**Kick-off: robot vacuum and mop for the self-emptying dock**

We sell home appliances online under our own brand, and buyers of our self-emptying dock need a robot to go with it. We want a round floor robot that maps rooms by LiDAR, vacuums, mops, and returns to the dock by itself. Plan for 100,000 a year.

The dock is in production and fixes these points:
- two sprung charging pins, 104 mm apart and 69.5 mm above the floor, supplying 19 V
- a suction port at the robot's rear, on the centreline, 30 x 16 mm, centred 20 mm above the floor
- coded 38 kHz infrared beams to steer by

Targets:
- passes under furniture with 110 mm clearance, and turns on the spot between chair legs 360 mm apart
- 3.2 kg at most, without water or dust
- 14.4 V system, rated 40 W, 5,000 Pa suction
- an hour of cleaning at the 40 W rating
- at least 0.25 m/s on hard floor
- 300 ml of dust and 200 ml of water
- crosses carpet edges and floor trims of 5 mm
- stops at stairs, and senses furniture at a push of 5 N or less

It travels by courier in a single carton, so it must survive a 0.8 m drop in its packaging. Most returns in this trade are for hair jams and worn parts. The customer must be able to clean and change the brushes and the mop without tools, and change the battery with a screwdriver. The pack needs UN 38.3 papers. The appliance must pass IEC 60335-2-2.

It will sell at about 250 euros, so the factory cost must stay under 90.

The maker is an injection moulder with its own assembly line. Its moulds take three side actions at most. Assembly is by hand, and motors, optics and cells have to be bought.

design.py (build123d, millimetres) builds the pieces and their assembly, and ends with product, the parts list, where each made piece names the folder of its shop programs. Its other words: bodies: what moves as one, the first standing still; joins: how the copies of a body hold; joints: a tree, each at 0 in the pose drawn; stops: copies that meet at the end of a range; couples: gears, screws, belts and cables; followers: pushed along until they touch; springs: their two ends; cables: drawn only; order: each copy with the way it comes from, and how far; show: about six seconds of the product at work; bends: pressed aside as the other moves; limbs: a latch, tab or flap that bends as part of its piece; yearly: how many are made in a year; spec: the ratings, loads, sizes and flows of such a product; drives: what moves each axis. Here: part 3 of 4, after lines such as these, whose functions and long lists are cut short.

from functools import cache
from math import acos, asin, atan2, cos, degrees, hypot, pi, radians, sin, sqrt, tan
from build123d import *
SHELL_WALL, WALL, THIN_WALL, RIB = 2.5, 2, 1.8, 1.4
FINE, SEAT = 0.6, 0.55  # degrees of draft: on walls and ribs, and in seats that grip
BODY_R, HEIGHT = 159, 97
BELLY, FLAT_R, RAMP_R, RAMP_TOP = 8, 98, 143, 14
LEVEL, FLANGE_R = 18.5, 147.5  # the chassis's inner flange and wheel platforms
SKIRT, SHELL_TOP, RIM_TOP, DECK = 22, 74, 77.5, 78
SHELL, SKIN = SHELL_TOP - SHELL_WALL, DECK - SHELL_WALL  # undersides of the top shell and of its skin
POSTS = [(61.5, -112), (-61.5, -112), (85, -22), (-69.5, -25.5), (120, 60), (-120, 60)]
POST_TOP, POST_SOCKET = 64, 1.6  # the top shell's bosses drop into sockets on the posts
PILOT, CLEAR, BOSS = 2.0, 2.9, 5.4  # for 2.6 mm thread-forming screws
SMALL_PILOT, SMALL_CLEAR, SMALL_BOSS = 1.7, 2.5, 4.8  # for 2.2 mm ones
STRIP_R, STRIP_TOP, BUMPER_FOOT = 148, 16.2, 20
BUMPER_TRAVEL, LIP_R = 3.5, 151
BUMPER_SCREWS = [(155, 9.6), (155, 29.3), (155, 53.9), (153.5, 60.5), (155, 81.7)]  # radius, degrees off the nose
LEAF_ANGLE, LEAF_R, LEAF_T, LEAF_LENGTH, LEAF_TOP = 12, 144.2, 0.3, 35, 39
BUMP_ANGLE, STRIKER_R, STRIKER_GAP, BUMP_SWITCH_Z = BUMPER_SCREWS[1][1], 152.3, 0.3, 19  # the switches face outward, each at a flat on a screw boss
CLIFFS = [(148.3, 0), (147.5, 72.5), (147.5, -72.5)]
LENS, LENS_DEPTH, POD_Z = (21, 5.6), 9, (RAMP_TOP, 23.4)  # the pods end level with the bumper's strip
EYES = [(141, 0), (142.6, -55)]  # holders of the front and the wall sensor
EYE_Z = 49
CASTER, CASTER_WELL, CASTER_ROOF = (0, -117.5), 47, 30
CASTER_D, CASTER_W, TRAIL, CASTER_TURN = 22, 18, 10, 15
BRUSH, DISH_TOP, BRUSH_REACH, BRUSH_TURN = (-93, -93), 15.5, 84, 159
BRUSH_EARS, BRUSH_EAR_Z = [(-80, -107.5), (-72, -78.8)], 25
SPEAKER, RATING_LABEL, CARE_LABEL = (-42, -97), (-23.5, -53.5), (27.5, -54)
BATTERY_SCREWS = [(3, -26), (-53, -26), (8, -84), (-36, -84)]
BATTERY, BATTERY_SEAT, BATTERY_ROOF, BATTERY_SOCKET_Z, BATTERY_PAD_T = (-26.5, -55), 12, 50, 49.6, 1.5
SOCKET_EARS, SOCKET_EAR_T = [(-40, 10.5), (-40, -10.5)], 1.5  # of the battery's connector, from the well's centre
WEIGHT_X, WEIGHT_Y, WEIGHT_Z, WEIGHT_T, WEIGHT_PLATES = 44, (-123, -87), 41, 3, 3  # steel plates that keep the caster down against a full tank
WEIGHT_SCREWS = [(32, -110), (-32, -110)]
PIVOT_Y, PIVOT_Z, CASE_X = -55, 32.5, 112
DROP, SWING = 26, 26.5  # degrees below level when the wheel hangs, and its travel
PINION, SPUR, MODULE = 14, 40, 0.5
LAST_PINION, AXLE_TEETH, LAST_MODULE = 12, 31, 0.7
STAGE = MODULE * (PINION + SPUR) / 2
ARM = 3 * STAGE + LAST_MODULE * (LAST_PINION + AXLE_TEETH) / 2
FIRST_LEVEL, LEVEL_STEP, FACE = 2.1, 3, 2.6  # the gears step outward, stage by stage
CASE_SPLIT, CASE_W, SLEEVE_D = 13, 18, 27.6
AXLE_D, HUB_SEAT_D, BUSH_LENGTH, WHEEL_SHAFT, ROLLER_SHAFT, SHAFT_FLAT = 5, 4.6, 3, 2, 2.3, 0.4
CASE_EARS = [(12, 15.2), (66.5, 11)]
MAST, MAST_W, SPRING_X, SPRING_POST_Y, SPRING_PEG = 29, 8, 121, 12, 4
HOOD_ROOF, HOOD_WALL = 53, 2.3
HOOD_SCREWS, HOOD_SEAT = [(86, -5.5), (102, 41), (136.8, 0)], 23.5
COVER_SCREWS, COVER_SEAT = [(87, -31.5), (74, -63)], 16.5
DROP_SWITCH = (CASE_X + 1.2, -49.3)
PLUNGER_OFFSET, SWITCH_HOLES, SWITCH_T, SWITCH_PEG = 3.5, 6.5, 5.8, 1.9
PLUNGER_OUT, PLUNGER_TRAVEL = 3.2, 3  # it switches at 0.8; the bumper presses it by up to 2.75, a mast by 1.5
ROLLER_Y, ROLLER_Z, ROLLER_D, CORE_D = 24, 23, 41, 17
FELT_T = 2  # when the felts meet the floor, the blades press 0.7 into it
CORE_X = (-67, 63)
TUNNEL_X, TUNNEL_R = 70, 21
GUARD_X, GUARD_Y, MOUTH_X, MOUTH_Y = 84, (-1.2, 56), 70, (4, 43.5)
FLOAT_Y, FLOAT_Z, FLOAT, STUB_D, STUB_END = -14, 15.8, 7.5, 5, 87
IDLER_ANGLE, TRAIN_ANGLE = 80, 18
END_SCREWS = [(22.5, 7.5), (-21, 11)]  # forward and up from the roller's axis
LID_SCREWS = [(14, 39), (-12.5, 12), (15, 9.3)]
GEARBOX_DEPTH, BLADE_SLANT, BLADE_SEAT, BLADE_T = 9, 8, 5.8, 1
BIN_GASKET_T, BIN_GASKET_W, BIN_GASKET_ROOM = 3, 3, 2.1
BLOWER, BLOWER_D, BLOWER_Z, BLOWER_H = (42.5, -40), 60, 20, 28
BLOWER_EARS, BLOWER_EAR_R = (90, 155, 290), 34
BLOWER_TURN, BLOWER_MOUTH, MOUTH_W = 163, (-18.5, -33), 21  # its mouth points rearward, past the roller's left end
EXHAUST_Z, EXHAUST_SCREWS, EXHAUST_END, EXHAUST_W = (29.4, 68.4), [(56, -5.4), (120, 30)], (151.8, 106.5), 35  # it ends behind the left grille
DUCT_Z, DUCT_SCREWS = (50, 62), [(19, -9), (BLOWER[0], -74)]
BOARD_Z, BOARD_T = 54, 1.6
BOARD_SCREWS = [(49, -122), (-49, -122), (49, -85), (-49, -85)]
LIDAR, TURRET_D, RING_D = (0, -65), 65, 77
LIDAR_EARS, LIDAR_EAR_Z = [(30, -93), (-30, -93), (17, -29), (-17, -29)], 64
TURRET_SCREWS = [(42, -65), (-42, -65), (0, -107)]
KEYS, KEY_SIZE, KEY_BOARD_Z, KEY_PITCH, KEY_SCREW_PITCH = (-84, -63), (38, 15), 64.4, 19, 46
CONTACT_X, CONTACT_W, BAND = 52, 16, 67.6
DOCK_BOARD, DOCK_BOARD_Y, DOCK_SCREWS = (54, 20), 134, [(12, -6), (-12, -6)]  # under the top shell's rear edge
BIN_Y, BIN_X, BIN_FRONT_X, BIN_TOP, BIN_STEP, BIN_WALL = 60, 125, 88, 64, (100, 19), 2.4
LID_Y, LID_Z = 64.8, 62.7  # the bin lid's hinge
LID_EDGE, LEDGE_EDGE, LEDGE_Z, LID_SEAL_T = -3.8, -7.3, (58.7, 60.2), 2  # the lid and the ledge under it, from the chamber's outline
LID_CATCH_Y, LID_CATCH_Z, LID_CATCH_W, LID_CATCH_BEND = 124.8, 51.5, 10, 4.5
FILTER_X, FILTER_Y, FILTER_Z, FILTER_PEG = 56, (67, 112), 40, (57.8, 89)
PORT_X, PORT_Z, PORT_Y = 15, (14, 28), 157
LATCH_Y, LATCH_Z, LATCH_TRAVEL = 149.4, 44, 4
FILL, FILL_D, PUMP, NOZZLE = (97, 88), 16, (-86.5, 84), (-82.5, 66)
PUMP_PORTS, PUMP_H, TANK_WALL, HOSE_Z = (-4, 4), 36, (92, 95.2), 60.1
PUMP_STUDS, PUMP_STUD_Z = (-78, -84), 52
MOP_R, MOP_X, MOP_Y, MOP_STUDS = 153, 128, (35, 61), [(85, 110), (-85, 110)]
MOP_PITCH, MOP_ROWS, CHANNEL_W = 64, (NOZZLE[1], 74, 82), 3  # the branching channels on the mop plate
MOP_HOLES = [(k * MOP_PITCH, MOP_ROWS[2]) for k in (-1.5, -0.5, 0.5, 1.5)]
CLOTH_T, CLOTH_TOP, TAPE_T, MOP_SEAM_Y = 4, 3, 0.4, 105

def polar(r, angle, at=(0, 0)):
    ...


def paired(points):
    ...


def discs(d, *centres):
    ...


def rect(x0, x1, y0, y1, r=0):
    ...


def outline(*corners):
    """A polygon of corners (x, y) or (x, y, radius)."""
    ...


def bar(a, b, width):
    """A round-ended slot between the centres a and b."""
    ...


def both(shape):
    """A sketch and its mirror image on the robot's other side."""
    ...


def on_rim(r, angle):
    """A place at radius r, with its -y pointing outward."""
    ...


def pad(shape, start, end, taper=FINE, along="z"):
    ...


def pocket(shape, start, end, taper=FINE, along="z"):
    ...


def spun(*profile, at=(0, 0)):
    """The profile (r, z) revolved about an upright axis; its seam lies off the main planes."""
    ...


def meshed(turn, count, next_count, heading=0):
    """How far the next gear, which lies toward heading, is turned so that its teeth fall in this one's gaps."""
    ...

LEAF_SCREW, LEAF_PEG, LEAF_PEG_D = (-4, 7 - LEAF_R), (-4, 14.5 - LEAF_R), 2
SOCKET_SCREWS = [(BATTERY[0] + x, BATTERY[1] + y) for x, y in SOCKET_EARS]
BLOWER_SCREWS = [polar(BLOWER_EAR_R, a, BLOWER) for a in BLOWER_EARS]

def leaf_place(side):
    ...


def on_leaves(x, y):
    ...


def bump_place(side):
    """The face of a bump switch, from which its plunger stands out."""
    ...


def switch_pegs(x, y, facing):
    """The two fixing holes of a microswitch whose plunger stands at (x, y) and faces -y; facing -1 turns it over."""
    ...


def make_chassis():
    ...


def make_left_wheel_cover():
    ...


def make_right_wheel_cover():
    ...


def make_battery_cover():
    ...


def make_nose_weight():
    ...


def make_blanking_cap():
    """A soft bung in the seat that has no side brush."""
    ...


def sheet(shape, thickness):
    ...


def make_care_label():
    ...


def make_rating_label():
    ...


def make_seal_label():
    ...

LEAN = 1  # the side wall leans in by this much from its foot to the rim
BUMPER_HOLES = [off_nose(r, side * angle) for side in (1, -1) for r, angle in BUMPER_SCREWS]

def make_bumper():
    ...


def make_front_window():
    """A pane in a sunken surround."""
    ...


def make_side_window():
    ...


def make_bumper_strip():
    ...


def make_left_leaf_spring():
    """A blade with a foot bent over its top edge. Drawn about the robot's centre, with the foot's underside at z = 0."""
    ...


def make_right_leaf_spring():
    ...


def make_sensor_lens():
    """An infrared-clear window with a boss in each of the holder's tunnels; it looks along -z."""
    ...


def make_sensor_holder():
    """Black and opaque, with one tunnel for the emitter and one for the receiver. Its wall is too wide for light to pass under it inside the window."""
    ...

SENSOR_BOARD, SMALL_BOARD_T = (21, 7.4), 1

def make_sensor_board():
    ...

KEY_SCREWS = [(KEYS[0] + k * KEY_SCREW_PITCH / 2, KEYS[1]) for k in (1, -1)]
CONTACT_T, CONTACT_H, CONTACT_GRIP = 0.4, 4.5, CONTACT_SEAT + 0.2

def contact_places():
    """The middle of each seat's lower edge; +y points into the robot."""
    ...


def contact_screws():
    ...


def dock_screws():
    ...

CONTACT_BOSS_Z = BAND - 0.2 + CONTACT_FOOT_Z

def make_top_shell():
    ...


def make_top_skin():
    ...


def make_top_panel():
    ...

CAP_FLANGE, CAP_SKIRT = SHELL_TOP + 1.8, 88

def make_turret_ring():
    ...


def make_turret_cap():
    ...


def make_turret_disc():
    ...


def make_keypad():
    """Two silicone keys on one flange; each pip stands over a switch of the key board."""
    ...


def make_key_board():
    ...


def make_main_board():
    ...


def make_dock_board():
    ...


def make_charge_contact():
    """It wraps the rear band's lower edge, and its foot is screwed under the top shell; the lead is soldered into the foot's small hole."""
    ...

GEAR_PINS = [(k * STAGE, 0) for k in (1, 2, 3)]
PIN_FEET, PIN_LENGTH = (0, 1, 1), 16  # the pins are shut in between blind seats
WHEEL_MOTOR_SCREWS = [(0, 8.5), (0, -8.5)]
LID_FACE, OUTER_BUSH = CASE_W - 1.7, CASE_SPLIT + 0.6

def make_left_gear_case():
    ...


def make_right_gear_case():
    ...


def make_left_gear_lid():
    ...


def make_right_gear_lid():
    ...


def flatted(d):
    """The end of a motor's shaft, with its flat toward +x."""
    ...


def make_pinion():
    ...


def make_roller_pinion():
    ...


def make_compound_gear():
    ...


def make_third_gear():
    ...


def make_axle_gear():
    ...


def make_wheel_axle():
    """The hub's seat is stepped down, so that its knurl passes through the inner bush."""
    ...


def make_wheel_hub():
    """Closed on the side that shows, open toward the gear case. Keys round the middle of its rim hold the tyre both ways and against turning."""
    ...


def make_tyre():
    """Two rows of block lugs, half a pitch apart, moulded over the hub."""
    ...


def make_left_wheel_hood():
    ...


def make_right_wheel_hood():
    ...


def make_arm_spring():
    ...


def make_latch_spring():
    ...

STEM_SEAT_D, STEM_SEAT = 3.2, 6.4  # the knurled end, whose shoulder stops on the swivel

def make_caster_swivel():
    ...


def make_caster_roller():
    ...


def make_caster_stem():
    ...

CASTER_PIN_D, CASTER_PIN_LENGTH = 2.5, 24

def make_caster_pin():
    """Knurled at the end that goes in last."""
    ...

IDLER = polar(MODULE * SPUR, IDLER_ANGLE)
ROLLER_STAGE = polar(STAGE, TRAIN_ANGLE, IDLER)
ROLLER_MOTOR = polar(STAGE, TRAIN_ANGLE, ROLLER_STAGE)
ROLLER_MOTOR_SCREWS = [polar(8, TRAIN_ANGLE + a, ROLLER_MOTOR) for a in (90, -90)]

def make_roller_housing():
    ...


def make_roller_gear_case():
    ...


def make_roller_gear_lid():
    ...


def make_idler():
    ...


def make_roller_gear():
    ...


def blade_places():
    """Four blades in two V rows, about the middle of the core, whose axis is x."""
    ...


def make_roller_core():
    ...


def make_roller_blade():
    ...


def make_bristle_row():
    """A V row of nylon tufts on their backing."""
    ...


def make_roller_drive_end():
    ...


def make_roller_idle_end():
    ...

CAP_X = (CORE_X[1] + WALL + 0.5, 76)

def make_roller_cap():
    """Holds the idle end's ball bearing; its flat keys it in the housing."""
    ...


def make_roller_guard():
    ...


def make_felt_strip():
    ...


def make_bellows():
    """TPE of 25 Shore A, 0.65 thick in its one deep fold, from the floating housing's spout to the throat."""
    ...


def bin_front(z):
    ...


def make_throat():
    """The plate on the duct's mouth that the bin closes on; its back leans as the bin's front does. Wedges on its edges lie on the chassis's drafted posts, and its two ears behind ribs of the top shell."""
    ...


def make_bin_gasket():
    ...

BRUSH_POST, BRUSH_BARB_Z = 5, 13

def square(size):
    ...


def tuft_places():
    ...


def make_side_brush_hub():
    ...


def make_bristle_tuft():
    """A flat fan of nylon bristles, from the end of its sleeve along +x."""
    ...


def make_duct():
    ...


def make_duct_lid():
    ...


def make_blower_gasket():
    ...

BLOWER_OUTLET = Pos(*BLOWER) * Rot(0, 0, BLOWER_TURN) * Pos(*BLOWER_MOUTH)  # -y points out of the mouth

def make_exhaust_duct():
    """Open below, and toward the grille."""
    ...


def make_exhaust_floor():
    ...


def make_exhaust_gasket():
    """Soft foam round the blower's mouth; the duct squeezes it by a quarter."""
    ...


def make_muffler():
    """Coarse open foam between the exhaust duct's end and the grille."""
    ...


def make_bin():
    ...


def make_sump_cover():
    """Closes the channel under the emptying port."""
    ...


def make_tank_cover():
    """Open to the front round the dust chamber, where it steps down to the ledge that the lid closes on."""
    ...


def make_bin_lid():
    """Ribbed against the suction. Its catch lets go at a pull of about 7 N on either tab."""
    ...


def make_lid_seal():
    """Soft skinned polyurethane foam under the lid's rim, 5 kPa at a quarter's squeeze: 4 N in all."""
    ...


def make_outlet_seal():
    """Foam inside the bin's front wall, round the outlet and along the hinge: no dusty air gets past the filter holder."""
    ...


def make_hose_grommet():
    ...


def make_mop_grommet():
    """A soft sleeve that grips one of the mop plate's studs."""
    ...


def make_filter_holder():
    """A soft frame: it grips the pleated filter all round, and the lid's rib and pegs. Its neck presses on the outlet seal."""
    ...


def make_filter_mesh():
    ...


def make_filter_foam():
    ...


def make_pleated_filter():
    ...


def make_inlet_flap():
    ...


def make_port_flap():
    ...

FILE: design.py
def make_bin_latch():
    """A finger cup, open to the rear, with a tooth that rises behind the top shell's band; its lead-in slopes 34 degrees."""
    face = LATCH_Y + 5.6
    with BuildPart() as part:
        pad(rect(-13.6, 13.6, LATCH_Z, BIN_TOP, 1.5), face, LATCH_Y - 5.6, FINE, "y")
        pad(outline((face, BIN_TOP - 1), (face, BAND + 2.9), (face - 1.2, BAND + 2.9), (LATCH_Y - 1, BIN_TOP + 2.8), (LATCH_Y - 1, BIN_TOP - 1)), -8, 8, 0, "x")
        pocket(both(rect(1, 6, BIN_TOP - 0.1, BAND + 3)), LATCH_Y - 5.6, face - 2.6, 0, "y")  # leaves three ribs of the lead-in
        pad(rect(-10, 10, BIN_TOP - 5, BIN_TOP - 1), LATCH_Y - 5.6, LATCH_Y - 5.9, 0, "y")  # takes up the play in its drafted pocket
        pocket(rect(-11.4, 11.4, LATCH_Z + WALL, BIN_TOP - WALL, 1), face, LATCH_Y - 3.6, FINE, "y")
    return part.part


def make_fill_plug():
    with BuildPart() as part:
        add(spun((0, 1.2), (11, 1.2), (11, 0), (FILL_D / 2 + 0.2, 0), (FILL_D / 2 + 0.2, -3), (FILL_D / 2 - 0.5, -4), (FILL_D / 2 - 1.8, -4), (FILL_D / 2 - 1.8, -0.6), (0, -0.6)))
        pad(bar((0, 0), (0, 13), 9), 0, 1.2, 0)
    return part.part


def mop_plan(by=0.0):
    x, notch = MOP_X + by, GUARD_X + 3.5 - by
    front = [(notch, MOP_Y[1] - by, 6), (notch, MOP_Y[0] - by, 4), (x, MOP_Y[0] - by, 4), (x, 170)]
    return outline(*front, *((-c[0], *c[1:]) for c in front[::-1])) & discs(2 * (MOP_R + by))


MOP_PLATE_Z = CLOTH_TOP + 2 * TAPE_T


def channel_plan(width):
    """From under the nozzle to the middle, then forked twice: the four ways to the holes are equally long."""
    first, second, third = MOP_ROWS
    runs = [(NOZZLE, (0, first)), ((0, first), (0, second)), ((-MOP_PITCH, second), (MOP_PITCH, second))]
    for x in (MOP_PITCH, -MOP_PITCH):
        runs += [((x, second), (x, third)), ((x - MOP_PITCH / 2, third), (x + MOP_PITCH / 2, third))]
    with BuildSketch() as sketch:
        for a, b in runs:
            add(bar(a, b, width))
    return sketch.sketch


def make_mop_plate():
    top = MOP_PLATE_Z + SHELL_WALL
    with BuildPart() as part:
        pad(mop_plan(-2), MOP_PLATE_Z, top, 1)
        # The pump doses in bursts of 20 ml a minute and a hole passes 5, so every branch fills
        pad(channel_plan(CHANNEL_W + 2.4) - channel_plan(CHANNEL_W), top, BELLY, 0)
        pad(both(rect(30, 31.2, 86, 140) + rect(66, 67.2, 86, 128)) + discs(8, *MOP_STUDS), top, BELLY, 1)
        pad(discs(5.04, *MOP_STUDS), BELLY, 13, SEAT)
        pocket(discs(2.6, *MOP_STUDS), MOP_PLATE_Z, 11.6)
        pocket(discs(1, *MOP_HOLES), MOP_PLATE_Z, top, 0)
        # The front edges, in the middle and on both wings, slope up to ride over trims
        for y, x0, x1 in ((MOP_Y[1] + 2, -GUARD_X - 4, GUARD_X + 4), (MOP_Y[0] + 2, GUARD_X, MOP_X), (MOP_Y[0] + 2, -MOP_X, -GUARD_X)):
            pocket(outline((y - 7, 3), (y - 7, top - 1), (y, top - 1), (y + 4.6, 3)), x0, x1, 0, "x")
    return part.part


def make_mop_cloth():
    return sheet(mop_plan(-2.7), CLOTH_T)


def make_mop_binding():
    """The hem round the cloth's edge; the pile stands proud of it."""
    return sheet(mop_plan(0.4) - mop_plan(-2.7), CLOTH_TOP)


def make_mop_seam():
    """The row of stitches across the cloth that holds the middle of the loop tape."""
    return sheet(rect(-106, 106, -0.4, 0.4), 0.15)


def make_tape():
    """Hook or loop sheet: a band all round, along the leading edge and into both wings, and one across the middle."""
    return sheet(mop_plan(-2.2) - (mop_plan(-12.2) & rect(-170, 170, MOP_Y[1] + 12.2, 170)) + (rect(-170, 170, MOP_SEAM_Y - 8, MOP_SEAM_Y + 8) & mop_plan(-2.2)), TAPE_T)


# ---------------------------------------------------------------- bought parts
def turned(*profile):
    with BuildPart() as part:
        add(spun(*profile))
    return part.part


def pan_screw(d, length, head, height, tip, point):
    with BuildPart() as part:
        add(spun((0, -length), (tip / 2, -length), (d / 2, point - length), (d / 2, 0), (head / 2, 0), (head / 2, 0.58 * height), (0.335 * head, height), (0, height)))
        pocket(rect(-0.26 * head, 0.26 * head, -0.25, 0.25) + rect(-0.25, 0.25, -0.26 * head, 0.26 * head), height, 0.45 * height, 0)
    return part.part


def make_screw():
    return pan_screw(2.6, 8, 4.9, 2.16, 0.5, 2.08)


def make_small_screw():
    return pan_screw(2.2, 6.5, 4.2, 1.83, 0.4, 1.76)


def make_short_screw():
    return pan_screw(2.2, 4.5, 4.2, 1.83, 0.4, 1.76)


def make_long_screw():
    return pan_screw(2.6, 16, 4.9, 2.16, 0.5, 2.08)


def make_motor_screw():
    return pan_screw(2.5, 5, 5, 2.1, 1.9, 0.27)


def dowel(d, length):
    return turned((0, 0), (0.4 * d, 0), (d / 2, 0.1 * d), (d / 2, length - 0.1 * d), (0.4 * d, length), (0, length))


def ring(bore, d, length):
    return sheet(discs(d) - discs(bore), length)


def bush(bore, d, length):
    """Chamfered inside and outside."""
    a, b, c = bore / 2, d / 2, 0.25
    return turned((a, c), (a + c, 0), (b - c, 0), (b, c), (b, length - c), (b - c, length), (a + c, length), (a, length - c))


def motor_can(d, length, boss, screws, shaft, encoder):
    """A brushed motor's can, its front face at z = 0 and its shaft along +z."""
    with BuildPart() as part:
        add(spun((0, 1.7), (boss / 2, 1.7), (boss / 2, 0), (d / 2, 0, 0.8), (d / 2, -length), (0, -length)))
        if encoder:
            pad(rect(-10, 10, -8, 8, 2), -length, -length - 1.2, 0)  # Hall board
        else:
            pad(rect(-1.4, 1.4, 9, 9.5) + rect(-1.4, 1.4, -9.5, -9), -length, -length - 4, 0)  # terminals
        pocket(discs(d - 5), -5, 3 - length, 0)
        pocket(discs(shaft + 0.1), 2, -length - 2, 0)
        pocket(discs(2.5, (0, screws), (0, -screws)), 0, -4, 0)
    return part.part


def motor_rotor(d, length, shaft, encoder):
    with BuildPart() as part:
        pad(discs(shaft), 1.8, -length - 3.2 * encoder, 0)
        pad(flatted(shaft), 1.8, 4.9, 0)
        pad(discs(d - 5.6), -5.2, 3.2 - length, 0)
        if encoder:
            pad(discs(11), -length - 1.6, -length - 3.2, 0)  # magnet disc
    return part.part


def make_switch():
    """A subminiature microswitch lying on its side, its plunger toward -y at the origin."""
    with BuildPart() as part:
        pad(rect(-6.4 - PLUNGER_OFFSET, 6.4 - PLUNGER_OFFSET, 0, 6.5), -2.9, 2.9, 0)
        for k in (-1, 0, 1):
            pad(rect(5.08 * k - PLUNGER_OFFSET - 0.45, 5.08 * k - PLUNGER_OFFSET + 0.45, 6.5, 9), -0.2, 0.2, 0)
        pocket(discs(2, *switch_pegs(0, 0, 1)), -2.9, 2.9, 0)
        pocket(rect(-0.7, 0.7, -1.55, 1.55), 0, PLUNGER_TRAVEL + 0.8, 0, "y")
    return part.part


def make_plunger():
    with BuildPart() as part:
        pad(rect(-0.65, 0.65, -1.5, 1.5, 0.3), -PLUNGER_OUT, 0.8, 0, "y")
    return part.part


def make_battery():
    """Four 18650 cells in series, with their protection board along the valley."""
    with BuildPart() as part:
        cells = discs(18.6, *((y, z) for y in (-9.2, 9.2) for z in (9.3, 27.7)))
        pad(cells + rect(-9, 9, 9, 28), -32.5, 32.5, 0, "x")
        for side in (1, -1):
            pad(rect(-15, 15, 4, 33, 5), side * 32.5, side * 34.4, 0, "x")
        pad(rect(-34.4, -27, -6, 6), 28, 37, 0)  # contact pads
    return part.part


def make_battery_socket():
    """Three sprung blades, drawn as the pack presses them, solder tags behind the well's wall, and a flange for two screws. Drawn about the well's centre."""
    with BuildPart() as part:
        pad(rect(-39, -29.5, -6.95, 6.95), 0, 3.8, 0)
        pad(rect(-39, -38.2, -5, 5), 0, -5.6, 0)
        roof = BATTERY_ROOF + SHELL_WALL - BATTERY_SOCKET_Z
        pad(rect(-43, -36, -13.5, 13.5, 2) - discs(SMALL_CLEAR, *SOCKET_EARS), roof, roof + SOCKET_EAR_T, 0)
        for y in (-4, 0, 4):
            pad(rect(-33.5, -30.5, y - 1, y + 1), 0, -0.6, 0)
    return part.part


def battery_pad_plan():
    return rect(-25, 25, -12, 12, 2)


def make_battery_pad():
    return sheet(battery_pad_plan(), BATTERY_PAD_T)


def make_blower_case():
    x, y = BLOWER_MOUTH
    nozzle = lambda wall: Rot(0, 0, BLOWER_TURN) * rect(x - MOUTH_W / 2 + wall, x + MOUTH_W / 2 - wall, y - wall, 0)
    with BuildPart() as part:
        pad(discs(BLOWER_D) + nozzle(0), 4, BLOWER_H, 0)
        pad(discs(40), -5, 4, 0)  # brushless motor and its driver
        for angle in BLOWER_EARS:
            pad(bar(polar(18, angle), polar(BLOWER_EAR_R, angle), 6.4), 0, WALL, 0)
        pocket(discs(BLOWER_D - 3.2) + nozzle(1.6), 8, BLOWER_H - 1.6, 0)
        pocket(discs(26), BLOWER_H - 2, BLOWER_H, 0)
        pocket(discs(24.4), 8, -1, 0)
        pocket(discs(CLEAR, *(polar(BLOWER_EAR_R, a) for a in BLOWER_EARS)), 0, WALL, 0)
    return part.part


def make_impeller():
    with BuildPart() as part:
        pad(discs(24), -0.8, 9, 0)
        pad(discs(50), 9, 10.2, 0)
        with BuildSketch(mode=Mode.PRIVATE) as vanes:
            with PolarLocations(17.5, 9):
                Rectangle(16, 1, rotation=42)
        pad(vanes.sketch, 10.2, 24.6, 0)
        pad(discs(50) - discs(27), 24.6, 25.8, 0)
    return part.part


LIDAR_MOTOR = (0, 47)  # from the scanner's axis


def make_lidar_base():
    """The scanner's base, with its belt cover and motor."""
    ears = [(x - LIDAR[0], y - LIDAR[1]) for x, y in LIDAR_EARS]
    with BuildPart() as part:
        pad(discs(62), LIDAR_EAR_Z + 0.2, SHELL_TOP - 0.5, 0)
        pad(bar((0, 20), LIDAR_MOTOR, 26), LIDAR_EAR_Z + 0.2, SHELL - 1, 0)
        pad(discs(24, LIDAR_MOTOR), LIDAR_EAR_Z + 0.2, 51, 0)
        for x, y in ears:
            pad(bar((x, y), (0.7 * x, 0.7 * y), 6.4), LIDAR_EAR_Z - WALL, LIDAR_EAR_Z, 0)
            pad(discs(6.4, (0.7 * x, 0.7 * y)), LIDAR_EAR_Z, LIDAR_EAR_Z + 1, 0)
        pocket(discs(CLEAR, *ears), LIDAR_EAR_Z - WALL, LIDAR_EAR_Z, 0)
        pocket(discs(40.2), SHELL_TOP, LIDAR_EAR_Z + 3, 0)
    return part.part


def make_lidar_head():
    with BuildPart() as part:
        add(spun((0, LIDAR_EAR_Z + 3.1), (20, LIDAR_EAR_Z + 3.1), (20, SHELL_TOP), (28, SHELL_TOP), (28, 93, 2), (0, 93)))
        pocket(rect(-17, -7, 80, 88, 2) + discs(6, (10, 84)), -30, -19, 0, "y")  # receiver lens and laser
    return part.part


BRUSH_MOTOR = (24.5, 0)  # from the brush's axis


def make_brush_gearmotor():
    ears = [(x - BRUSH[0], y - BRUSH[1]) for x, y in BRUSH_EARS]
    with BuildPart() as part:
        pad(bar((0, 0), BRUSH_MOTOR, 20), LEVEL + 0.3, 33, 0)
        pad(discs(19, BRUSH_MOTOR) & rect(0, 40, -7.5, 7.5), 33, 58, 0)
        for x, y in ears:
            pad(bar((x, y), (x, y / 2), 6.4) - discs(CLEAR, (x, y)), BRUSH_EAR_Z, BRUSH_EAR_Z + WALL, 0)
        pocket(discs(7.3), LEVEL, 30, 0)
    return part.part


def make_brush_shaft():
    with BuildPart() as part:
        pad(discs(7.2), LEVEL - 0.2, 29.9, 0)
        pad(square(BRUSH_POST), LEVEL - 0.2, BRUSH_BARB_Z, 0)
        pad(square(BRUSH_POST + 0.8), BRUSH_BARB_Z, 11.5, 20)
    return part.part


def make_speaker():
    return turned((0, 1.2), (8, 0), (10, 0), (10, 2), (6, 4.4), (0, 4.4))


def make_pump():
    with BuildPart() as part:
        pad(discs(15), 0, 20, 0)
        pad(rect(-7.5, 7.5, -7.5, 7.5, 2), 20, PUMP_H - 4, 0)
        pad(discs(2.4, *((x, 0) for x in PUMP_PORTS)), PUMP_H - 4, PUMP_H, 0)
    return part.part


def make_pump_stud():
    """A contact rivet, as set."""
    return turned((0, -BIN_WALL - 0.8), (1.7, -BIN_WALL - 0.8), (1.7, -BIN_WALL - 0.04), (1, -BIN_WALL - 0.04), (1, 0.02), (2, 0.02), (2, 0.4), (0, 0.4))


def make_spring_contacts():
    """Two sprung pins in one block, pointing along +y; drawn pressed in by 1 of their 1.5 mm."""
    with BuildPart() as part:
        pad(rect(-6, 6, -3, 3), -6, 0, 0, "y")
        pad(discs(1.6, (-3, 0), (3, 0)), 0, 0.7, 0, "y")
    return part.part


# ---------------------------------------------------------------- where the copies lie
SIDES = {"left": 1, "right": -1}
UP, DOWN, FRONT, REAR, LEFT, RIGHT = (0, 0, 1), (0, 0, -1), (0, -1, 0), (0, 1, 0), (1, 0, 0), (-1, 0, 0)
OVER = Rot(180, 0, 0)

TILT = degrees(atan2(HEIGHT - RIM_TOP, BODY_R - LEAN - 1.6 - LIDAR[1] - TURRET_D / 2 + 1.35))
TURNED = Rot(-TILT, 0, 0) * Rot(0, 180, 0)
LYING = Pos(0, 0, 1.2 - (TURNED * Pos(0, LIDAR[1] + TURRET_D / 2 - 1.35, HEIGHT - 1.2)).position.Z) * TURNED

ARMS = {s: Plane((s * CASE_X, PIVOT_Y, PIVOT_Z), x_dir=(0, cos(radians(DROP)), -sin(radians(DROP))), z_dir=(s, 0, 0)).location for s in (1, -1)}
GEARBOX = Plane((-TUNNEL_X, ROLLER_Y, ROLLER_Z), x_dir=FRONT, z_dir=RIGHT).location
ROLLER = Pos(sum(CORE_X) / 2, ROLLER_Y, ROLLER_Z) * Rot(168, 0, 0)
SWIVEL = Pos(*CASTER) * Rot(0, 0, CASTER_TURN)
SWEEPER = Pos(*BRUSH) * Rot(0, 0, BRUSH_TURN)
SENSORS = [on_rim(*c) * Pos(0, 0, POD_Z[0] + 1) for c in CLIFFS] + [on_rim(*e) * Pos(0, 0.9 - LENS_DEPTH, EYE_Z) * Rot(-90, 0, 0) for e in EYES]
SWITCHES = [bump_place(s) * Pos(0, 0, BUMP_SWITCH_Z + SWITCH_T / 2) * Rot(0, 90 - 90 * s, 0) for s in (1, -1)]
SWITCHES += [Pos(s * DROP_SWITCH[0], DROP_SWITCH[1], HOOD_ROOF + THIN_WALL + SWITCH_T / 2) * Rot(0, 90 - 90 * s, 0) for s in (1, -1)]
DROP_PRESS = PIVOT_Y + MAST_W / 2 - DROP_SWITCH[1] + PLUNGER_OUT  # a hanging wheel holds its switch in by this much
CONTACTS = [place * Pos(0, 0, -CONTACT_T) for place in contact_places()]
SPRING_Z = PIVOT_Z + MAST

WHEEL_TURNS = [0.0]
for count in (PINION, PINION, PINION):
    WHEEL_TURNS.append(meshed(WHEEL_TURNS[-1], count, SPUR))
WHEEL_TURNS.append(meshed(WHEEL_TURNS[-1], LAST_PINION, AXLE_TEETH))
IDLER_TURN = meshed(0, SPUR, SPUR, IDLER_ANGLE)
STAGE_TURN = meshed(IDLER_TURN, SPUR, PINION, TRAIN_ANGLE)
ROLLER_PINION_TURN = meshed(STAGE_TURN, SPUR, PINION, TRAIN_ANGLE)


def on_arms(u, w, turn=0):
    return [arm * Pos(u, 0, w) * Rot(0, 0, turn) for arm in ARMS.values()]


def along_x(x):
    return Plane((x, ROLLER_Y, ROLLER_Z), x_dir=REAR, z_dir=LEFT).location


def down(points, z):
    return [Pos(*p, z) for p in points]


def up(points, z):
    return [Pos(*p, z) * OVER for p in points]


SCREWS = {  # where the screws of each size go
    "Screw": {
        "hoods": down(paired(HOOD_SCREWS), HOOD_SEAT + WALL),
        "brush drive": down(BRUSH_EARS, BRUSH_EAR_Z + WALL),
        "blower": down(BLOWER_SCREWS, BLOWER_Z + WALL),
        "lidar": up(LIDAR_EARS, LIDAR_EAR_Z - WALL),
        "top": up(POSTS, POST_TOP - WALL),
    },
    "Small screw": {
        **{f"{name} lid": [ARMS[s] * Pos(u, s * v, CASE_SPLIT + 1.6) for u, v in CASE_EARS] for name, s in SIDES.items()},
        "gear case": [GEARBOX * p for p in down(END_SCREWS, WALL)],
        "gear lid": [GEARBOX * p for p in down(LID_SCREWS, GEARBOX_DEPTH + THIN_WALL)],
        "leaves": down(on_leaves(*LEAF_SCREW), LEAF_TOP + LEAF_T),
        "wheel covers": up(paired(COVER_SCREWS), COVER_SEAT - 1.8),
        "duct": down(DUCT_SCREWS, DUCT_Z[0] + THIN_WALL),
        "board": down(BOARD_SCREWS, BOARD_Z + BOARD_T),
        "keys": up(KEY_SCREWS, KEY_BOARD_Z),
        "turret": down(TURRET_SCREWS, CAP_FLANGE),
        "strip": up(BUMPER_HOLES, STRIP_TOP + 0.3),
        "battery": up(BATTERY_SCREWS, BATTERY_SEAT - 1.6),
        "exhaust": down(EXHAUST_SCREWS, EXHAUST_Z[0] + THIN_WALL),
        "socket": down(SOCKET_SCREWS, BATTERY_ROOF + SHELL_WALL + SOCKET_EAR_T),
    },
    "Short screw": {
        "contacts": up(contact_screws(), CONTACT_BOSS_Z - CONTACT_T),
        "dock board": up(dock_screws(), SHELL - SMALL_BOARD_T),
    },
    "Long screw": {
        "weight": down(WEIGHT_SCREWS, WEIGHT_Z + WEIGHT_PLATES * WEIGHT_T),
    },
    "Motor screw": {
        **{f"{name} motor": [ARMS[s] * p for p in down(WHEEL_MOTOR_SCREWS, THIN_WALL)] for name, s in SIDES.items()},
        "roller motor": [GEARBOX * p for p in down(ROLLER_MOTOR_SCREWS, WALL)],
    },
}


def screw_places(piece):
    return [place for places in SCREWS[piece].values() for place in places]


def copies(piece, places):
    return [place * piece for place in places]


if __name__ == "__main__":
    roller_motor = GEARBOX * Pos(*ROLLER_MOTOR) * Rot(0, 0, TRAIN_ANGLE)
    roller_shaft = GEARBOX * Pos(*ROLLER_MOTOR) * Rot(0, 0, ROLLER_PINION_TURN)
    assembly = Compound(children=[
        Pos() * make_chassis(),  # Chassis-1
        Pos() * make_left_wheel_cover(),  # Left wheel cover-1
        Pos() * make_right_wheel_cover(),  # Right wheel cover-1
        Pos() * make_battery_cover(),  # Battery cover-1
        *copies(make_nose_weight(), [Pos(0, 0, WEIGHT_Z + k * WEIGHT_T) for k in range(WEIGHT_PLATES)]),  # Nose weight
        Pos(-BRUSH[0], BRUSH[1], DISH_TOP) * make_blanking_cap(),  # Blanking cap-1

        Pos(*CARE_LABEL, BELLY - 0.2) * make_care_label(),  # Care label-1
        Pos(*RATING_LABEL, BELLY + 0.1) * make_rating_label(),  # Rating label-1
        Pos(*BUMPER_HOLES[len(BUMPER_SCREWS)], RAMP_TOP - 0.2) * make_seal_label(),  # Seal label-1
        Pos() * make_bumper(),  # Bumper-1
        Pos() * make_bumper_strip(),  # Bumper strip-1
        Pos() * make_front_window(),  # Front window-1
        Pos() * make_side_window(),  # Side window-1
        leaf_place(1) * Pos(0, 0, LEAF_TOP) * make_left_leaf_spring(),  # Left leaf spring-1
        leaf_place(-1) * Pos(0, 0, LEAF_TOP) * make_right_leaf_spring(),  # Right leaf spring-1
        *copies(make_switch(), SWITCHES),  # Switch
        *copies(make_plunger(), [p * Pos(0, press, 0) for p, press in zip(SWITCHES, (0, 0, DROP_PRESS, DROP_PRESS))]),  # Plunger
        *copies(make_sensor_lens(), SENSORS),  # Sensor lens
        *copies(make_sensor_holder(), SENSORS),  # Sensor holder
        *copies(make_sensor_board(), [p * Pos(0, 0, LENS_DEPTH - 0.6 + SMALL_BOARD_T) * OVER for p in SENSORS]),  # Sensor board
        Pos() * make_top_shell(),  # Top shell-1
        Pos() * make_top_skin(),  # Top skin-1
        Pos(*LIDAR) * make_turret_ring(),  # Turret ring-1
        Pos() * make_top_panel(),  # Top panel-1
        Pos(*LIDAR) * make_turret_cap(),  # Turret cap-1
        Pos(*LIDAR, HEIGHT - 0.5) * make_turret_disc(),  # Turret disc-1
        Pos(*LIDAR) * make_lidar_base(),  # Lidar base-1
        Pos(*LIDAR) * Rot(0, 0, -20) * make_lidar_head(),  # Lidar head-1
        Pos(*KEYS) * make_keypad(),  # Keypad-1
        Pos(*KEYS, KEY_BOARD_Z) * make_key_board(),  # Key board-1
        Pos(0, DOCK_BOARD_Y, SHELL) * Rot(0, 180, 0) * make_dock_board(),  # Dock board-1
        *copies(make_charge_contact(), CONTACTS),  # Charge contact
        Pos(0, 0, BOARD_Z) * make_main_board(),  # Main board-1
        Pos(*BATTERY, BATTERY_SEAT) * make_battery(),  # Battery-1
        Pos(*BATTERY, BATTERY_ROOF - BATTERY_PAD_T) * make_battery_pad(),  # Battery pad-1
        Pos(*BATTERY, BATTERY_SOCKET_Z) * make_battery_socket(),  # Battery socket-1
        Pos(*SPEAKER, 15) * make_speaker(),  # Speaker-1
        ARMS[1] * make_left_gear_case(),  # Left gear case-1
        ARMS[-1] * make_right_gear_case(),  # Right gear case-1
        ARMS[1] * make_left_gear_lid(),  # Left gear lid-1
        ARMS[-1] * make_right_gear_lid(),  # Right gear lid-1
        *copies(motor_can(24.4, 30.8, 6.4, WHEEL_MOTOR_SCREWS[0][1], WHEEL_SHAFT, True), on_arms(0, 0)),  # Wheel motor
        *copies(motor_rotor(24.4, 30.8, WHEEL_SHAFT, True), on_arms(0, 0)),  # Wheel rotor
        *copies(make_pinion(), on_arms(0, FIRST_LEVEL - 0.1)),  # Pinion
        *copies(make_compound_gear(), on_arms(STAGE, FIRST_LEVEL, WHEEL_TURNS[1]) + on_arms(2 * STAGE, FIRST_LEVEL + LEVEL_STEP, WHEEL_TURNS[2])),  # Compound gear
        GEARBOX * Pos(*ROLLER_STAGE, FIRST_LEVEL + 0.2) * Rot(0, 0, STAGE_TURN) * make_compound_gear(),  # Compound gear-5
        *copies(make_third_gear(), on_arms(3 * STAGE, FIRST_LEVEL + 2 * LEVEL_STEP, WHEEL_TURNS[3])),  # Third gear
        *copies(make_axle_gear(), on_arms(ARM, FIRST_LEVEL + 3 * LEVEL_STEP, WHEEL_TURNS[4])),  # Axle gear
        *copies(dowel(2, PIN_LENGTH), [arm * Pos(*pin, foot) for arm in ARMS.values() for pin, foot in zip(GEAR_PINS, PIN_FEET)]),  # Gear pin
        *copies(bush(AXLE_D + 0.04, 8, BUSH_LENGTH), on_arms(ARM, -BUSH_LENGTH) + on_arms(ARM, OUTER_BUSH)),  # Axle bush
        *copies(make_wheel_axle(), on_arms(ARM, 2.5 - CASE_W)),  # Wheel axle
        *copies(make_wheel_hub(), on_arms(ARM, -CASE_W)),  # Wheel hub
        *copies(make_tyre(), on_arms(ARM, -CASE_W)),  # Tyre
        Pos() * make_left_wheel_hood(),  # Left wheel hood-1
        Pos() * make_right_wheel_hood(),  # Right wheel hood-1
        *copies(make_arm_spring(), [Pos(s * SPRING_X, PIVOT_Y - SPRING_PEG / 2, SPRING_Z) * Rot(-90, 0, 0) for s in (1, -1)]),  # Arm spring
        SWIVEL * make_caster_swivel(),  # Caster swivel-1
        SWIVEL * Pos(TRAIL, 0, CASTER_D / 2) * Rot(90, 0, 0) * make_caster_roller(),  # Caster roller-1
        SWIVEL * Pos(TRAIL, CASTER_PIN_LENGTH / 2, CASTER_D / 2) * Rot(90, 0, 0) * make_caster_pin(),  # Caster pin-1
        SWIVEL * Pos(0, 0, CASTER_ROOF - 0.2 - STEM_SEAT) * make_caster_stem(),  # Caster stem-1
        Pos() * make_roller_housing(),  # Roller housing-1
        GEARBOX * make_roller_gear_case(),  # Roller gear case-1
        GEARBOX * make_roller_gear_lid(),  # Roller gear lid-1
        roller_motor * motor_can(27.7, 38, 10, 8, ROLLER_SHAFT, False),  # Roller motor-1
        roller_shaft * motor_rotor(27.7, 38, ROLLER_SHAFT, False),  # Roller rotor-1
        roller_shaft * Pos(0, 0, FIRST_LEVEL) * make_roller_pinion(),  # Roller pinion-1
        GEARBOX * Pos(*IDLER, FIRST_LEVEL + LEVEL_STEP + 0.1) * Rot(0, 0, IDLER_TURN) * make_idler(),  # Idler-1
        GEARBOX * Pos(0, 0, FIRST_LEVEL + LEVEL_STEP + 0.1) * make_roller_gear(),  # Roller gear-1
        GEARBOX * Pos(*ROLLER_STAGE) * dowel(2, 10),  # Short gear pin-1
        GEARBOX * Pos(*IDLER, WALL) * dowel(2, 8),  # Idler pin-1
        GEARBOX * bush(10, 13, 5),  # Roller bush-1
        ROLLER * make_roller_core(),  # Roller core-1
        *copies(make_roller_blade(), [ROLLER * p * Pos(0, BLADE_T / 2, 0) * Rot(90, 0, 0) for p in blade_places()]),  # Roller blade
        *copies(make_bristle_row(), [ROLLER * Rot(a, 0, 0) for a in (90, 270)]),  # Bristle row
        GEARBOX * Pos(0, 0, -TUNNEL_X - CORE_X[0]) * make_roller_drive_end(),  # Roller drive end-1
        along_x(CORE_X[1]) * make_roller_idle_end(),  # Roller idle end-1
        along_x(CAP_X[0] - 8.9) * dowel(3, 12),  # Roller pin-1
        along_x(CAP_X[0]) * ring(3, 4.3, 3),  # Inner ring-1
        along_x(CAP_X[0]) * ring(4.4, 7, 3),  # Outer ring-1
        along_x(CAP_X[0]) * make_roller_cap(),  # Roller cap-1
        Pos() * make_roller_guard(),  # Roller guard-1
        *copies(make_felt_strip(), down(paired([(77, 33)]), BELLY - FELT_T)),  # Felt strip
        Pos() * make_bellows(),  # Bellows-1
        Pos() * make_throat(),  # Throat-1
        Pos(0, bin_front(0) - BIN_GASKET_ROOM, 0) * Rot(90 + FINE, 0, 0) * Pos(0, 0, -BIN_GASKET_T) * make_bin_gasket(),  # Bin gasket-1
        Pos(*BRUSH) * make_brush_gearmotor(),  # Brush gearmotor-1
        SWEEPER * make_brush_shaft(),  # Brush shaft-1
        SWEEPER * make_side_brush_hub(),  # Side brush hub-1
        *copies(make_bristle_tuft(), [SWEEPER * p for p in tuft_places()]),  # Bristle tuft
        Pos(*BLOWER, BLOWER_Z) * make_blower_case(),  # Blower-1
        Pos(*BLOWER, BLOWER_Z) * make_impeller(),  # Impeller-1
        Pos(*BLOWER, BLOWER_Z + BLOWER_H) * make_blower_gasket(),  # Blower gasket-1
        BLOWER_OUTLET * Rot(90, 0, 0) * make_exhaust_gasket(),  # Exhaust gasket-1
        Pos() * make_exhaust_duct(),  # Exhaust duct-1
        Pos() * make_exhaust_floor(),  # Exhaust floor-1
        on_rim(*EXHAUST_END) * Rot(90, 0, 0) * make_muffler(),  # Muffler-1
        Pos() * make_duct(),  # Duct-1
        Pos() * make_duct_lid(),  # Duct lid-1
        Pos(sum(PUMP_STUDS) / 2, bin_front(PUMP_STUD_Z) - 1.1, PUMP_STUD_Z) * make_spring_contacts(),  # Spring contacts-1
        Pos() * make_bin(),  # Bin-1
        Pos() * make_sump_cover(),  # Sump cover-1
        Pos() * make_tank_cover(),  # Tank cover-1
        Pos() * make_bin_lid(),  # Bin lid-1
        Pos(0, 0, LID_Z - 1 - LID_SEAL_T) * make_lid_seal(),  # Lid seal-1
        Pos(0, bin_front(0) + BIN_WALL, 0) * Rot(90 + FINE, 0, 0) * Pos(0, 0, -2) * make_outlet_seal(),  # Outlet seal-1
        Pos(PUMP[0] + PUMP_PORTS[0], sum(TANK_WALL) / 2 + 1.5, HOSE_Z) * Rot(90, 0, 0) * make_hose_grommet(),  # Hose grommet-1
        *copies(make_mop_grommet(), down(MOP_STUDS, BELLY + 0.1)),  # Mop grommet
        Pos() * make_filter_holder(),  # Filter holder-1
        Pos(0, 0, FILTER_Z + 1.6) * make_filter_mesh(),  # Filter mesh-1
        Pos(0, 0, FILTER_Z + 2) * make_filter_foam(),  # Filter foam-1
        Pos(0, 0, FILTER_Z + 5) * make_pleated_filter(),  # Pleated filter-1
        Pos(0, bin_front(29.5) + BIN_WALL, 29.5) * Rot(FINE - 90, 0, 0) * make_inlet_flap(),  # Inlet flap-1
        Pos(0, PORT_Y, sum(PORT_Z) / 2 + 0.7) * Rot(-90, 0, 0) * make_port_flap(),  # Port flap-1
        Pos() * make_bin_latch(),  # Bin latch-1
        Pos(0, LATCH_Y, PORT_Z[1] + 2.5) * make_latch_spring(),  # Latch spring-1
        Pos(*FILL, BIN_TOP + WALL) * make_fill_plug(),  # Fill plug-1
        Pos(*PUMP, BELLY + BIN_WALL) * make_pump(),  # Pump-1
        *copies(make_pump_stud(), [Pos(x, bin_front(PUMP_STUD_Z), PUMP_STUD_Z) * Rot(90, 0, 0) for x in PUMP_STUDS]),  # Pump stud
        Pos() * make_mop_plate(),  # Mop plate-1
        Pos(0, 0, CLOTH_TOP + TAPE_T) * make_tape(),  # Hook tape-1
        Pos(0, 0, CLOTH_TOP) * make_tape(),  # Loop tape-1
        Pos(0, 0, CLOTH_TOP - CLOTH_T) * make_mop_cloth(),  # Mop cloth-1
        Pos() * make_mop_binding(),  # Mop binding-1
        Pos(0, MOP_SEAM_Y, CLOTH_TOP - CLOTH_T) * OVER * make_mop_seam(),  # Mop seam-1
        *copies(make_screw(), screw_places("Screw")),  # Screw
        *copies(make_small_screw(), screw_places("Small screw")),  # Small screw
        *copies(make_short_screw(), screw_places("Short screw")),  # Short screw
        *copies(make_long_screw(), screw_places("Long screw")),  # Long screw
        *copies(make_motor_screw(), screw_places("Motor screw")),  # Motor screw
    ])
    assembly.move(LYING)


# ---------------------------------------------------------------- the product
def at(x, y, z):
    return [round(v, 3) for v in (LYING * Pos(x, y, z)).position]


def way(direction):
    return [round(v, 5) for v in (TURNED * Pos(*direction)).position]


def local(place, *point):
    return tuple((place * Pos(*point)).position)


def heading(place, *direction):
    return tuple((place * Pos(*direction)).position - place.position)


def screws(use):
    """The names of the screws for one use."""
    for piece, uses in SCREWS.items():
        first = 1
        for name, places in uses.items():
            if name == use:
                return [f"{piece}-{first + k}" for k in range(len(places))]
            first += len(places)


def one(*pieces):
    return [f"{piece}-1" for piece in pieces]


def numbered(piece, *numbers):
    return [f"{piece}-{n}" for n in numbers]


def put(names, direction=None, travel=30):
    return {"put": names, "from": way(direction), "travel": travel} if direction else {"put": names}


def hinge(name, on, point, axis, **more):
    return {"name": name, "type": "hinge", "on": on, "moves": name, "at": at(*point), "axis": way(axis), **more}


def slide(name, on, point, axis, travel, **more):
    return {"name": name, "type": "slide", "on": on, "moves": name, "at": at(*point), "axis": way(axis), "range": travel, **more}


def geared(follows, drive, ratio, *between):
    return {"follows": follows, "drive": drive, "ratio": -ratio, "between": list(between)}


def made(material, finish, *names, **more):
    return {name: {"folder": name.lower().replace(" ", "_"), "material": material, "finish": finish, **more} for name in names}


def bought(name, finish, material, grams, **more):
    return {"bought": name, "finish": finish, "material": material, "grams": grams, **more}


def motor_threads(pitch):
    return [{"male": False, "d": 2.5, "pitch": 0.45, "from": [0, y, 0], "to": [0, y, -4]} for y in (pitch, -pitch)]


BLACK, GLOSS, SMOKE = "#232325 plastic", "#17181b plastic", "#3d4045 plastic"
WHEEL_MOTOR = "DC motor 370 12 V 5200 rpm with Hall encoder and D shaft"
ROLLER_MOTOR_NAME = "DC motor 385 14.4 V 9800 rpm with D shaft"
BRUSH_MOTOR_NAME = "DC gear motor 14.4 V 50:1 160 rpm"
BLOWER_NAME = "brushless motor with blower 14.4 V 30 W 22000 rpm 5 kPa"
LIDAR_NAME = "360 degree LiDAR scanner 5 V with motor and belt"
SWITCH_NAME = "long-stroke subminiature microswitch 30 V 0.1 A"

pieces = {
    **made("ABS", BLACK, "Chassis", "Left wheel cover", "Right wheel cover", "Battery cover", "Bumper", "Bumper strip", "Top shell", "Left wheel hood", "Right wheel hood",
           "Wheel hub", "Roller housing", "Roller gear case", "Roller core", "Roller guard", "Duct", "Duct lid", "Throat", "Mop plate", "Roller drive end", "Roller idle end",
           "Exhaust duct", "Exhaust floor", "Sensor holder"),
    **made("PA6-GF30", GLOSS, "Left gear case", "Right gear case", "Left gear lid", "Right gear lid"),
    **made("ABS", "#26282e plastic", "Top skin"),
    **made("ABS", "#33363d plastic", "Top panel"),
    **made("ABS", "#a8643c paint", "Turret ring"),
    **made("PC", SMOKE, "Bin", "Sump cover", "Tank cover", "Bin lid"),
    **made("PC-ABS", GLOSS, "Turret cap"),
    **made("PC", "#111113 plastic", "Front window", "Side window", "Sensor lens"),
    **made("acetal (POM)", "white plastic", "Pinion", "Roller pinion", "Compound gear", "Third gear", "Axle gear", "Idler", "Roller gear"),
    **made("acetal (POM)", GLOSS, "Caster swivel", "Roller cap", "Bin latch"),
    **made("PA6", BLACK, "Caster roller", "Roller gear lid"),
    **made("TPE", "black rubber", "Tyre", "Blanking cap", "Side brush hub", "Filter holder", "Mop grommet", "Bellows"),
    **made("silicone", "#55585e plastic", "Keypad", "Fill plug"),
    **made("rubber EPDM", "black rubber", "Inlet flap", "Port flap", "Roller blade", "Hose grommet"),
    **made("foam", "#2e2e2e plastic", "Battery pad", "Blower gasket", "Exhaust gasket", "Muffler", "Filter foam", "Bin gasket", "Lid seal", "Outlet seal"),
    **made("felt", "#57513f felt", "Felt strip"),
    **made("fabric", "#a09f96 fabric", "Mop cloth", "Mop binding"),
    **made("fabric", "white fabric", "Filter mesh"),
    **made("PET", "white plastic", "Care label", "Seal label"),
    **made("PET", "#2a2b2c plastic", "Rating label"),
    **made("aluminium 5052-H32", "#70747c anodised aluminium", "Turret disc"),
    **made("brass C260", "nickel", "Charge contact", flexible=True),
    **made("stainless spring steel 301", "stainless steel", "Left leaf spring", "Right leaf spring", flexible=True),
    **made("stainless steel 304", "stainless steel", "Arm spring", "Latch spring"),
    **made("cold-heading steel C10C", "nickel", "Wheel axle", "Caster stem", "Caster pin"),
    **made("mild steel S235", "zinc steel", "Nose weight"),
    **made("FR4", "green", "Main board", "Key board", "Sensor board", "Dock board"),
    "Screw": {"bought": "TAPPING 2.6x8"},
    "Small screw": {"bought": "TAPPING 2.2x6.5"},
    "Short screw": {"bought": "TAPPING 2.2x4.5"},
    "Long screw": {"bought": "TAPPING 2.6x16"},
    "Motor screw": {"bought": "ISO7045 M2.5x5"},  # with a thread-locking patch
    "Gear pin": {"bought": "ISO2338 2x16"},
    "Short gear pin": {"bought": "ISO2338 2x10"},
    "Idler pin": {"bought": "ISO2338 2x8"},
    "Roller pin": {"bought": "ISO2338 3x12"},
    "Inner ring": {"bought": "BEARING 683"},
    "Outer ring": {"bought": "BEARING 683"},
    "Axle bush": bought("oiled sintered bush 5 x 8 x 3", "bronze", "sintered bronze", 0.6),
    "Roller bush": bought("oiled sintered bush 10 x 13 x 5", "bronze", "sintered bronze", 1.8),
    "Wheel motor": bought(WHEEL_MOTOR, "zinc steel", "steel", 38, threads=motor_threads(8.5)),
    "Wheel rotor": bought(WHEEL_MOTOR, "steel", "steel", 19),
    "Roller motor": bought(ROLLER_MOTOR_NAME, "zinc steel", "steel", 52, threads=motor_threads(8)),
    "Roller rotor": bought(ROLLER_MOTOR_NAME, "steel", "steel", 28),
    "Brush gearmotor": bought(BRUSH_MOTOR_NAME, "grey plastic", "acetal (POM)", 48),
    "Brush shaft": bought(BRUSH_MOTOR_NAME, "white plastic", "acetal (POM)", 2),
    "Blower": bought(BLOWER_NAME, BLACK, "PC-ABS", 105),
    "Impeller": bought(BLOWER_NAME, "grey plastic", "PA6-GF30", 35),
    "Lidar base": bought(LIDAR_NAME, BLACK, "PC-ABS", 115),
    "Lidar head": bought(LIDAR_NAME, GLOSS, "PC-ABS", 55),
    "Switch": bought(SWITCH_NAME, BLACK, "PBT-GF30", 0.6),
    "Plunger": bought(SWITCH_NAME, "red plastic", "acetal (POM)", 0.05),
    "Battery": bought("Li-ion battery pack 4 x 18650 14.4 V 3200 mAh with protection board and thermistor", "#2b62b0 plastic", "PVC", 205),
    "Battery socket": bought("spring-blade battery connector 3 way 10 A with screw flange", BLACK, "PBT-GF30", 1.5),
    "Speaker": bought("speaker 20 mm 8 ohm 1 W", "blackened steel", "steel", 5),
    "Pump": bought("diaphragm water pump 5 V 0.5 W", "white plastic", "ABS", 16),
    "Pump stud": bought("contact rivet 2 x 5", "nickel", "brass C260", 0.2, set=True),
    "Spring contacts": bought("spring-pin connector 2 way 6 mm pitch 2 A", BLACK, "PBT-GF30", 1),
    "Pleated filter": bought("pleated filter H11 108 x 41 x 8", "white plastic", "PP", 9),
    "Bristle row": bought("nylon bristle strip 2.4 x 11", "#1c1c1c plastic", "PA6", 2),
    "Bristle tuft": bought("nylon bristle tuft 0.2 x 68", "#55585a plastic", "PA6", 0.4, flexible=True),
    "Mop seam": bought("polyester sewing thread", "#7d7c74 fabric", "fabric", 0.05),
    "Hook tape": bought("hook-and-loop tape 252 x 114 die-cut", "grey plastic", "PA6", 2.5),
    "Loop tape": bought("hook-and-loop tape 252 x 114 die-cut", "grey plastic", "PA6", 2.5),
}

bodies = {"frame": []}
joins, joints, stops, couples, followers, springs, drives, arm_groups = [], [], [], [], [], [], [], []

for k, (name, s) in enumerate(SIDES.items(), 1):
    case, lid, hood = (f"{name.title()} {piece}-1" for piece in ("gear case", "gear lid", "wheel hood"))
    motor, rotor, pinion, third, last, axle, hub, tyre = (f"{piece}-{k}" for piece in ("Wheel motor", "Wheel rotor", "Pinion", "Third gear", "Axle gear", "Wheel axle", "Wheel hub", "Tyre"))
    first, second = numbered("Compound gear", k, k + 2)
    pins, bushes = numbered("Gear pin", *range(3 * k - 2, 3 * k + 1)), numbered("Axle bush", k, k + 2)
    arm, wheel, outward, inward = f"{name} arm", f"{name} wheel", (s, 0, 0), (-s, 0, 0)
    train = [f"{name} rotor", *(f"{name} gear {n}" for n in (1, 2, 3)), wheel]
    bodies[arm] = [case, lid, motor, *pins, *bushes, *screws(f"{name} lid"), *screws(f"{name} motor")]
    bodies.update(zip(train, ([rotor, pinion], [first], [second], [third], [last, axle, hub, tyre])))
    joins += [[pin, case, "press"] for pin in pins] + [[a, b, "press"] for a, b in ((bushes[0], case), (bushes[1], lid), (pinion, rotor), (axle, last), (axle, hub))] + [[tyre, hub, "overmould"]]
    joints += [hinge(arm, "frame", local(ARMS[s], 0, 0, 0), LEFT, range=[0, SWING])]
    joints += [hinge(body, arm, local(ARMS[s], u, 0, w), LEFT) for body, u, w in zip(train, (0, STAGE, 2 * STAGE, 3 * STAGE, ARM), (0, 5, 8, 12, -9))]
    stops += [{"joint": arm, "at": end, "between": [case, hood]} for end in (0, SWING)]
    couples += [geared(train[3], wheel, AXLE_TEETH / LAST_PINION, third, last), geared(train[2], train[3], SPUR / PINION, second, third),
                geared(train[1], train[2], SPUR / PINION, first, second), geared(train[0], train[1], SPUR / PINION, pinion, first)]
    springs += [{"copy": f"Arm spring-{k}", "from": [arm, at(s * SPRING_X, PIVOT_Y - SPRING_PEG / 2, SPRING_Z)], "to": ["frame", at(s * SPRING_X, SPRING_POST_Y + SPRING_PEG / 2, SPRING_Z)]}]
    drives += [{"joint": wheel, "by": [motor, rotor], "rated": 0.15, "peak": 0.55, "speed": 520}]
    for switch, n, presser, pressed in ((f"{name} bump switch", k, "Bumper-1", 0), (f"{name} drop switch", k + 2, case, DROP_PRESS)):
        bodies[switch] = [f"Plunger-{n}"]
        joints += [slide(switch, "frame", local(SWITCHES[n - 1], 0, 1, 0), heading(SWITCHES[n - 1], 0, 1, 0), [-round(pressed, 2), round(PLUNGER_TRAVEL - pressed, 2)])]
        followers += [{"joint": switch, "between": [f"Plunger-{n}", presser], "toward": -1}]
    arm_groups += [
        {"group": f"{name} axle", "steps": [put([last]), put([axle], outward, 35)]},
        {"group": wheel, "steps": [put([hub]), put([tyre], inward)]},
        {"group": f"{name} lid", "steps": [put([lid]), put(bushes[1:], inward, 10)]},
        {"group": arm, "steps": [
            put([case]), put(bushes[:1], inward, 10), put([motor, rotor], inward, 35), put(screws(f"{name} motor"), outward), put([pinion], outward), put(pins, outward),
            *(put([gear], outward) for gear in (first, second, third)), put([f"@{name} axle"], outward, 40), put([f"@{name} lid"], outward), put(screws(f"{name} lid"), outward),
            put([f"@{wheel}"], inward)]}]

blades, rows, tufts = numbered("Roller blade", 1, 2, 3, 4), numbered("Bristle row", 1, 2), numbered("Bristle tuft", 1, 2, 3)
felts, studs, contacts, sleeves = (numbered(piece, 1, 2) for piece in ("Felt strip", "Pump stud", "Charge contact", "Mop grommet"))
short_pins = one("Short gear pin", "Idler pin")

bodies.update({
    "bumper": one("Bumper", "Bumper strip", "Front window", "Side window", "Seal label") + screws("strip"),
    "caster": one("Caster swivel", "Caster pin", "Caster stem"),
    "caster roller": one("Caster roller"),
    "roller float": one("Roller housing", "Roller gear case", "Roller gear lid", "Roller motor", "Roller bush", "Roller cap", "Outer ring", "Roller guard")
    + felts + short_pins + screws("gear case") + screws("gear lid") + screws("roller motor"),
    "roller": one("Roller core", "Roller drive end", "Roller idle end", "Roller pin", "Inner ring", "Roller gear") + blades + rows,  # the gear stays in its case when the roller is lifted out
    "idler": one("Idler"),
    "roller stage": ["Compound gear-5"],
    "roller rotor": ["Roller rotor-1", "Roller pinion-1"],
    "side brush": one("Brush shaft", "Side brush hub") + tufts,
    "lidar": one("Lidar head"),
    "blower": one("Impeller"),
    "bin": one("Bin", "Sump cover", "Tank cover", "Inlet flap", "Port flap", "Fill plug", "Pump", "Latch spring", "Outlet seal", "Hose grommet")
    + one("Mop plate", "Hook tape", "Loop tape", "Mop cloth", "Mop binding", "Mop seam") + studs + sleeves,  # the mop also pulls off the bin, and the cloth off its plate
    "bin latch": one("Bin latch"),
    "bin lid": one("Bin lid", "Lid seal", "Filter holder", "Filter mesh", "Filter foam", "Pleated filter"),
})

JOINED = {
    "press": [("Blanking cap", "Chassis"), ("Caster pin", "Caster swivel"), ("Caster stem", "Caster swivel"), ("Roller bush", "Roller gear case"), ("Inner ring", "Roller pin"),
              ("Outer ring", "Roller cap"), ("Roller pinion", "Roller rotor"), ("Fill plug", "Tank cover"), ("Filter holder", "Bin lid")],
    "glue": [("Care label", "Chassis"), ("Rating label", "Battery cover"), ("Seal label", "Bumper strip"), ("Front window", "Bumper"), ("Side window", "Bumper"), ("Top skin", "Top shell"),
             ("Top panel", "Top skin"), ("Turret ring", "Turret cap"), ("Turret disc", "Turret cap"), ("Battery pad", "Chassis"), ("Speaker", "Chassis"),
             ("Roller drive end", "Roller core"), ("Roller idle end", "Roller core"), ("Roller pin", "Roller idle end"), ("Blower gasket", "Blower"), ("Exhaust gasket", "Blower"),
             ("Muffler", "Exhaust duct"), ("Bellows", "Throat"), ("Throat", "Duct"), ("Bin gasket", "Throat"), ("Spring contacts", "Chassis"), ("Inlet flap", "Bin"), ("Port flap", "Bin"), ("Outlet seal", "Bin"), ("Pump", "Bin"),
             ("Hose grommet", "Bin"), ("Lid seal", "Bin lid"), ("Hook tape", "Mop plate")],
    "weld": [("Duct lid", "Duct"), ("Exhaust floor", "Exhaust duct"), ("Tank cover", "Bin"), ("Sump cover", "Bin")],  # ultrasonic
    "snap": [("Roller guard", "Roller housing"), ("Side brush hub", "Brush shaft")],
    "sew": [("Loop tape", "Mop cloth"), ("Mop binding", "Mop cloth"), ("Mop seam", "Mop cloth")],
}
joins += [[*one(a, b), how] for how, pairs in JOINED.items() for a, b in pairs]
for names, base, how in ((short_pins, "Roller gear case", "press"), (studs, "Bin", "stake"), (sleeves, "Bin", "press"), (sleeves, "Mop plate", "press"),
                         (blades + rows, "Roller core", "glue"), (felts, "Roller guard", "glue"), (tufts, "Side brush hub", "overmould"),
                         (numbered("Sensor holder", 1, 2, 3, 4, 5), "Chassis", "glue")):
    joins += [[name, f"{base}-1", how] for name in names]
joins += [[f"{piece}-{n}", f"Sensor holder-{n}", "glue"] for piece in ("Sensor lens", "Sensor board") for n in range(1, 6)]

joints += [
    slide("bumper", "frame", (0, -BODY_R, 45), REAR, [0, BUMPER_TRAVEL]),  # it also gives aslant, by BUMPER_SWAY in the kites round its pegs, and then presses only the switch on that side
    hinge("caster", "frame", (*CASTER, 36), UP),
    hinge("caster roller", "caster", local(SWIVEL, TRAIL, 0, CASTER_D / 2), heading(SWIVEL, 0, 1, 0)),
    hinge("roller float", "frame", (0, FLOAT_Y, FLOAT_Z), RIGHT, range=[0, FLOAT], holds_by="load"),  # its weight lowers it, the floor lifts it
    hinge("roller", "roller float", (0, ROLLER_Y, ROLLER_Z), LEFT),
    *(hinge(body, "roller float", local(GEARBOX, *centre, 5), LEFT) for body, centre in (("idler", IDLER), ("roller stage", ROLLER_STAGE), ("roller rotor", ROLLER_MOTOR))),
    hinge("side brush", "frame", (*BRUSH, 24), UP),
    hinge("lidar", "frame", (*LIDAR, 70), UP),
    hinge("blower", "frame", (*BLOWER, 24), UP),
    slide("bin", "frame", (0, 100, 30), REAR, [0, 110], comes_out=True, after={"bin latch": LATCH_TRAVEL}),
    slide("bin latch", "bin", (0, LATCH_Y, 54), DOWN, [0, LATCH_TRAVEL]),
    hinge("bin lid", "bin", (0, LID_Y, LID_Z), LEFT, range=[0, 95], after={"bin latch": LATCH_TRAVEL, "bin": 110, "lid catch": LID_CATCH_BEND}, holds_by=one("Bin lid", "Tank cover")),
]
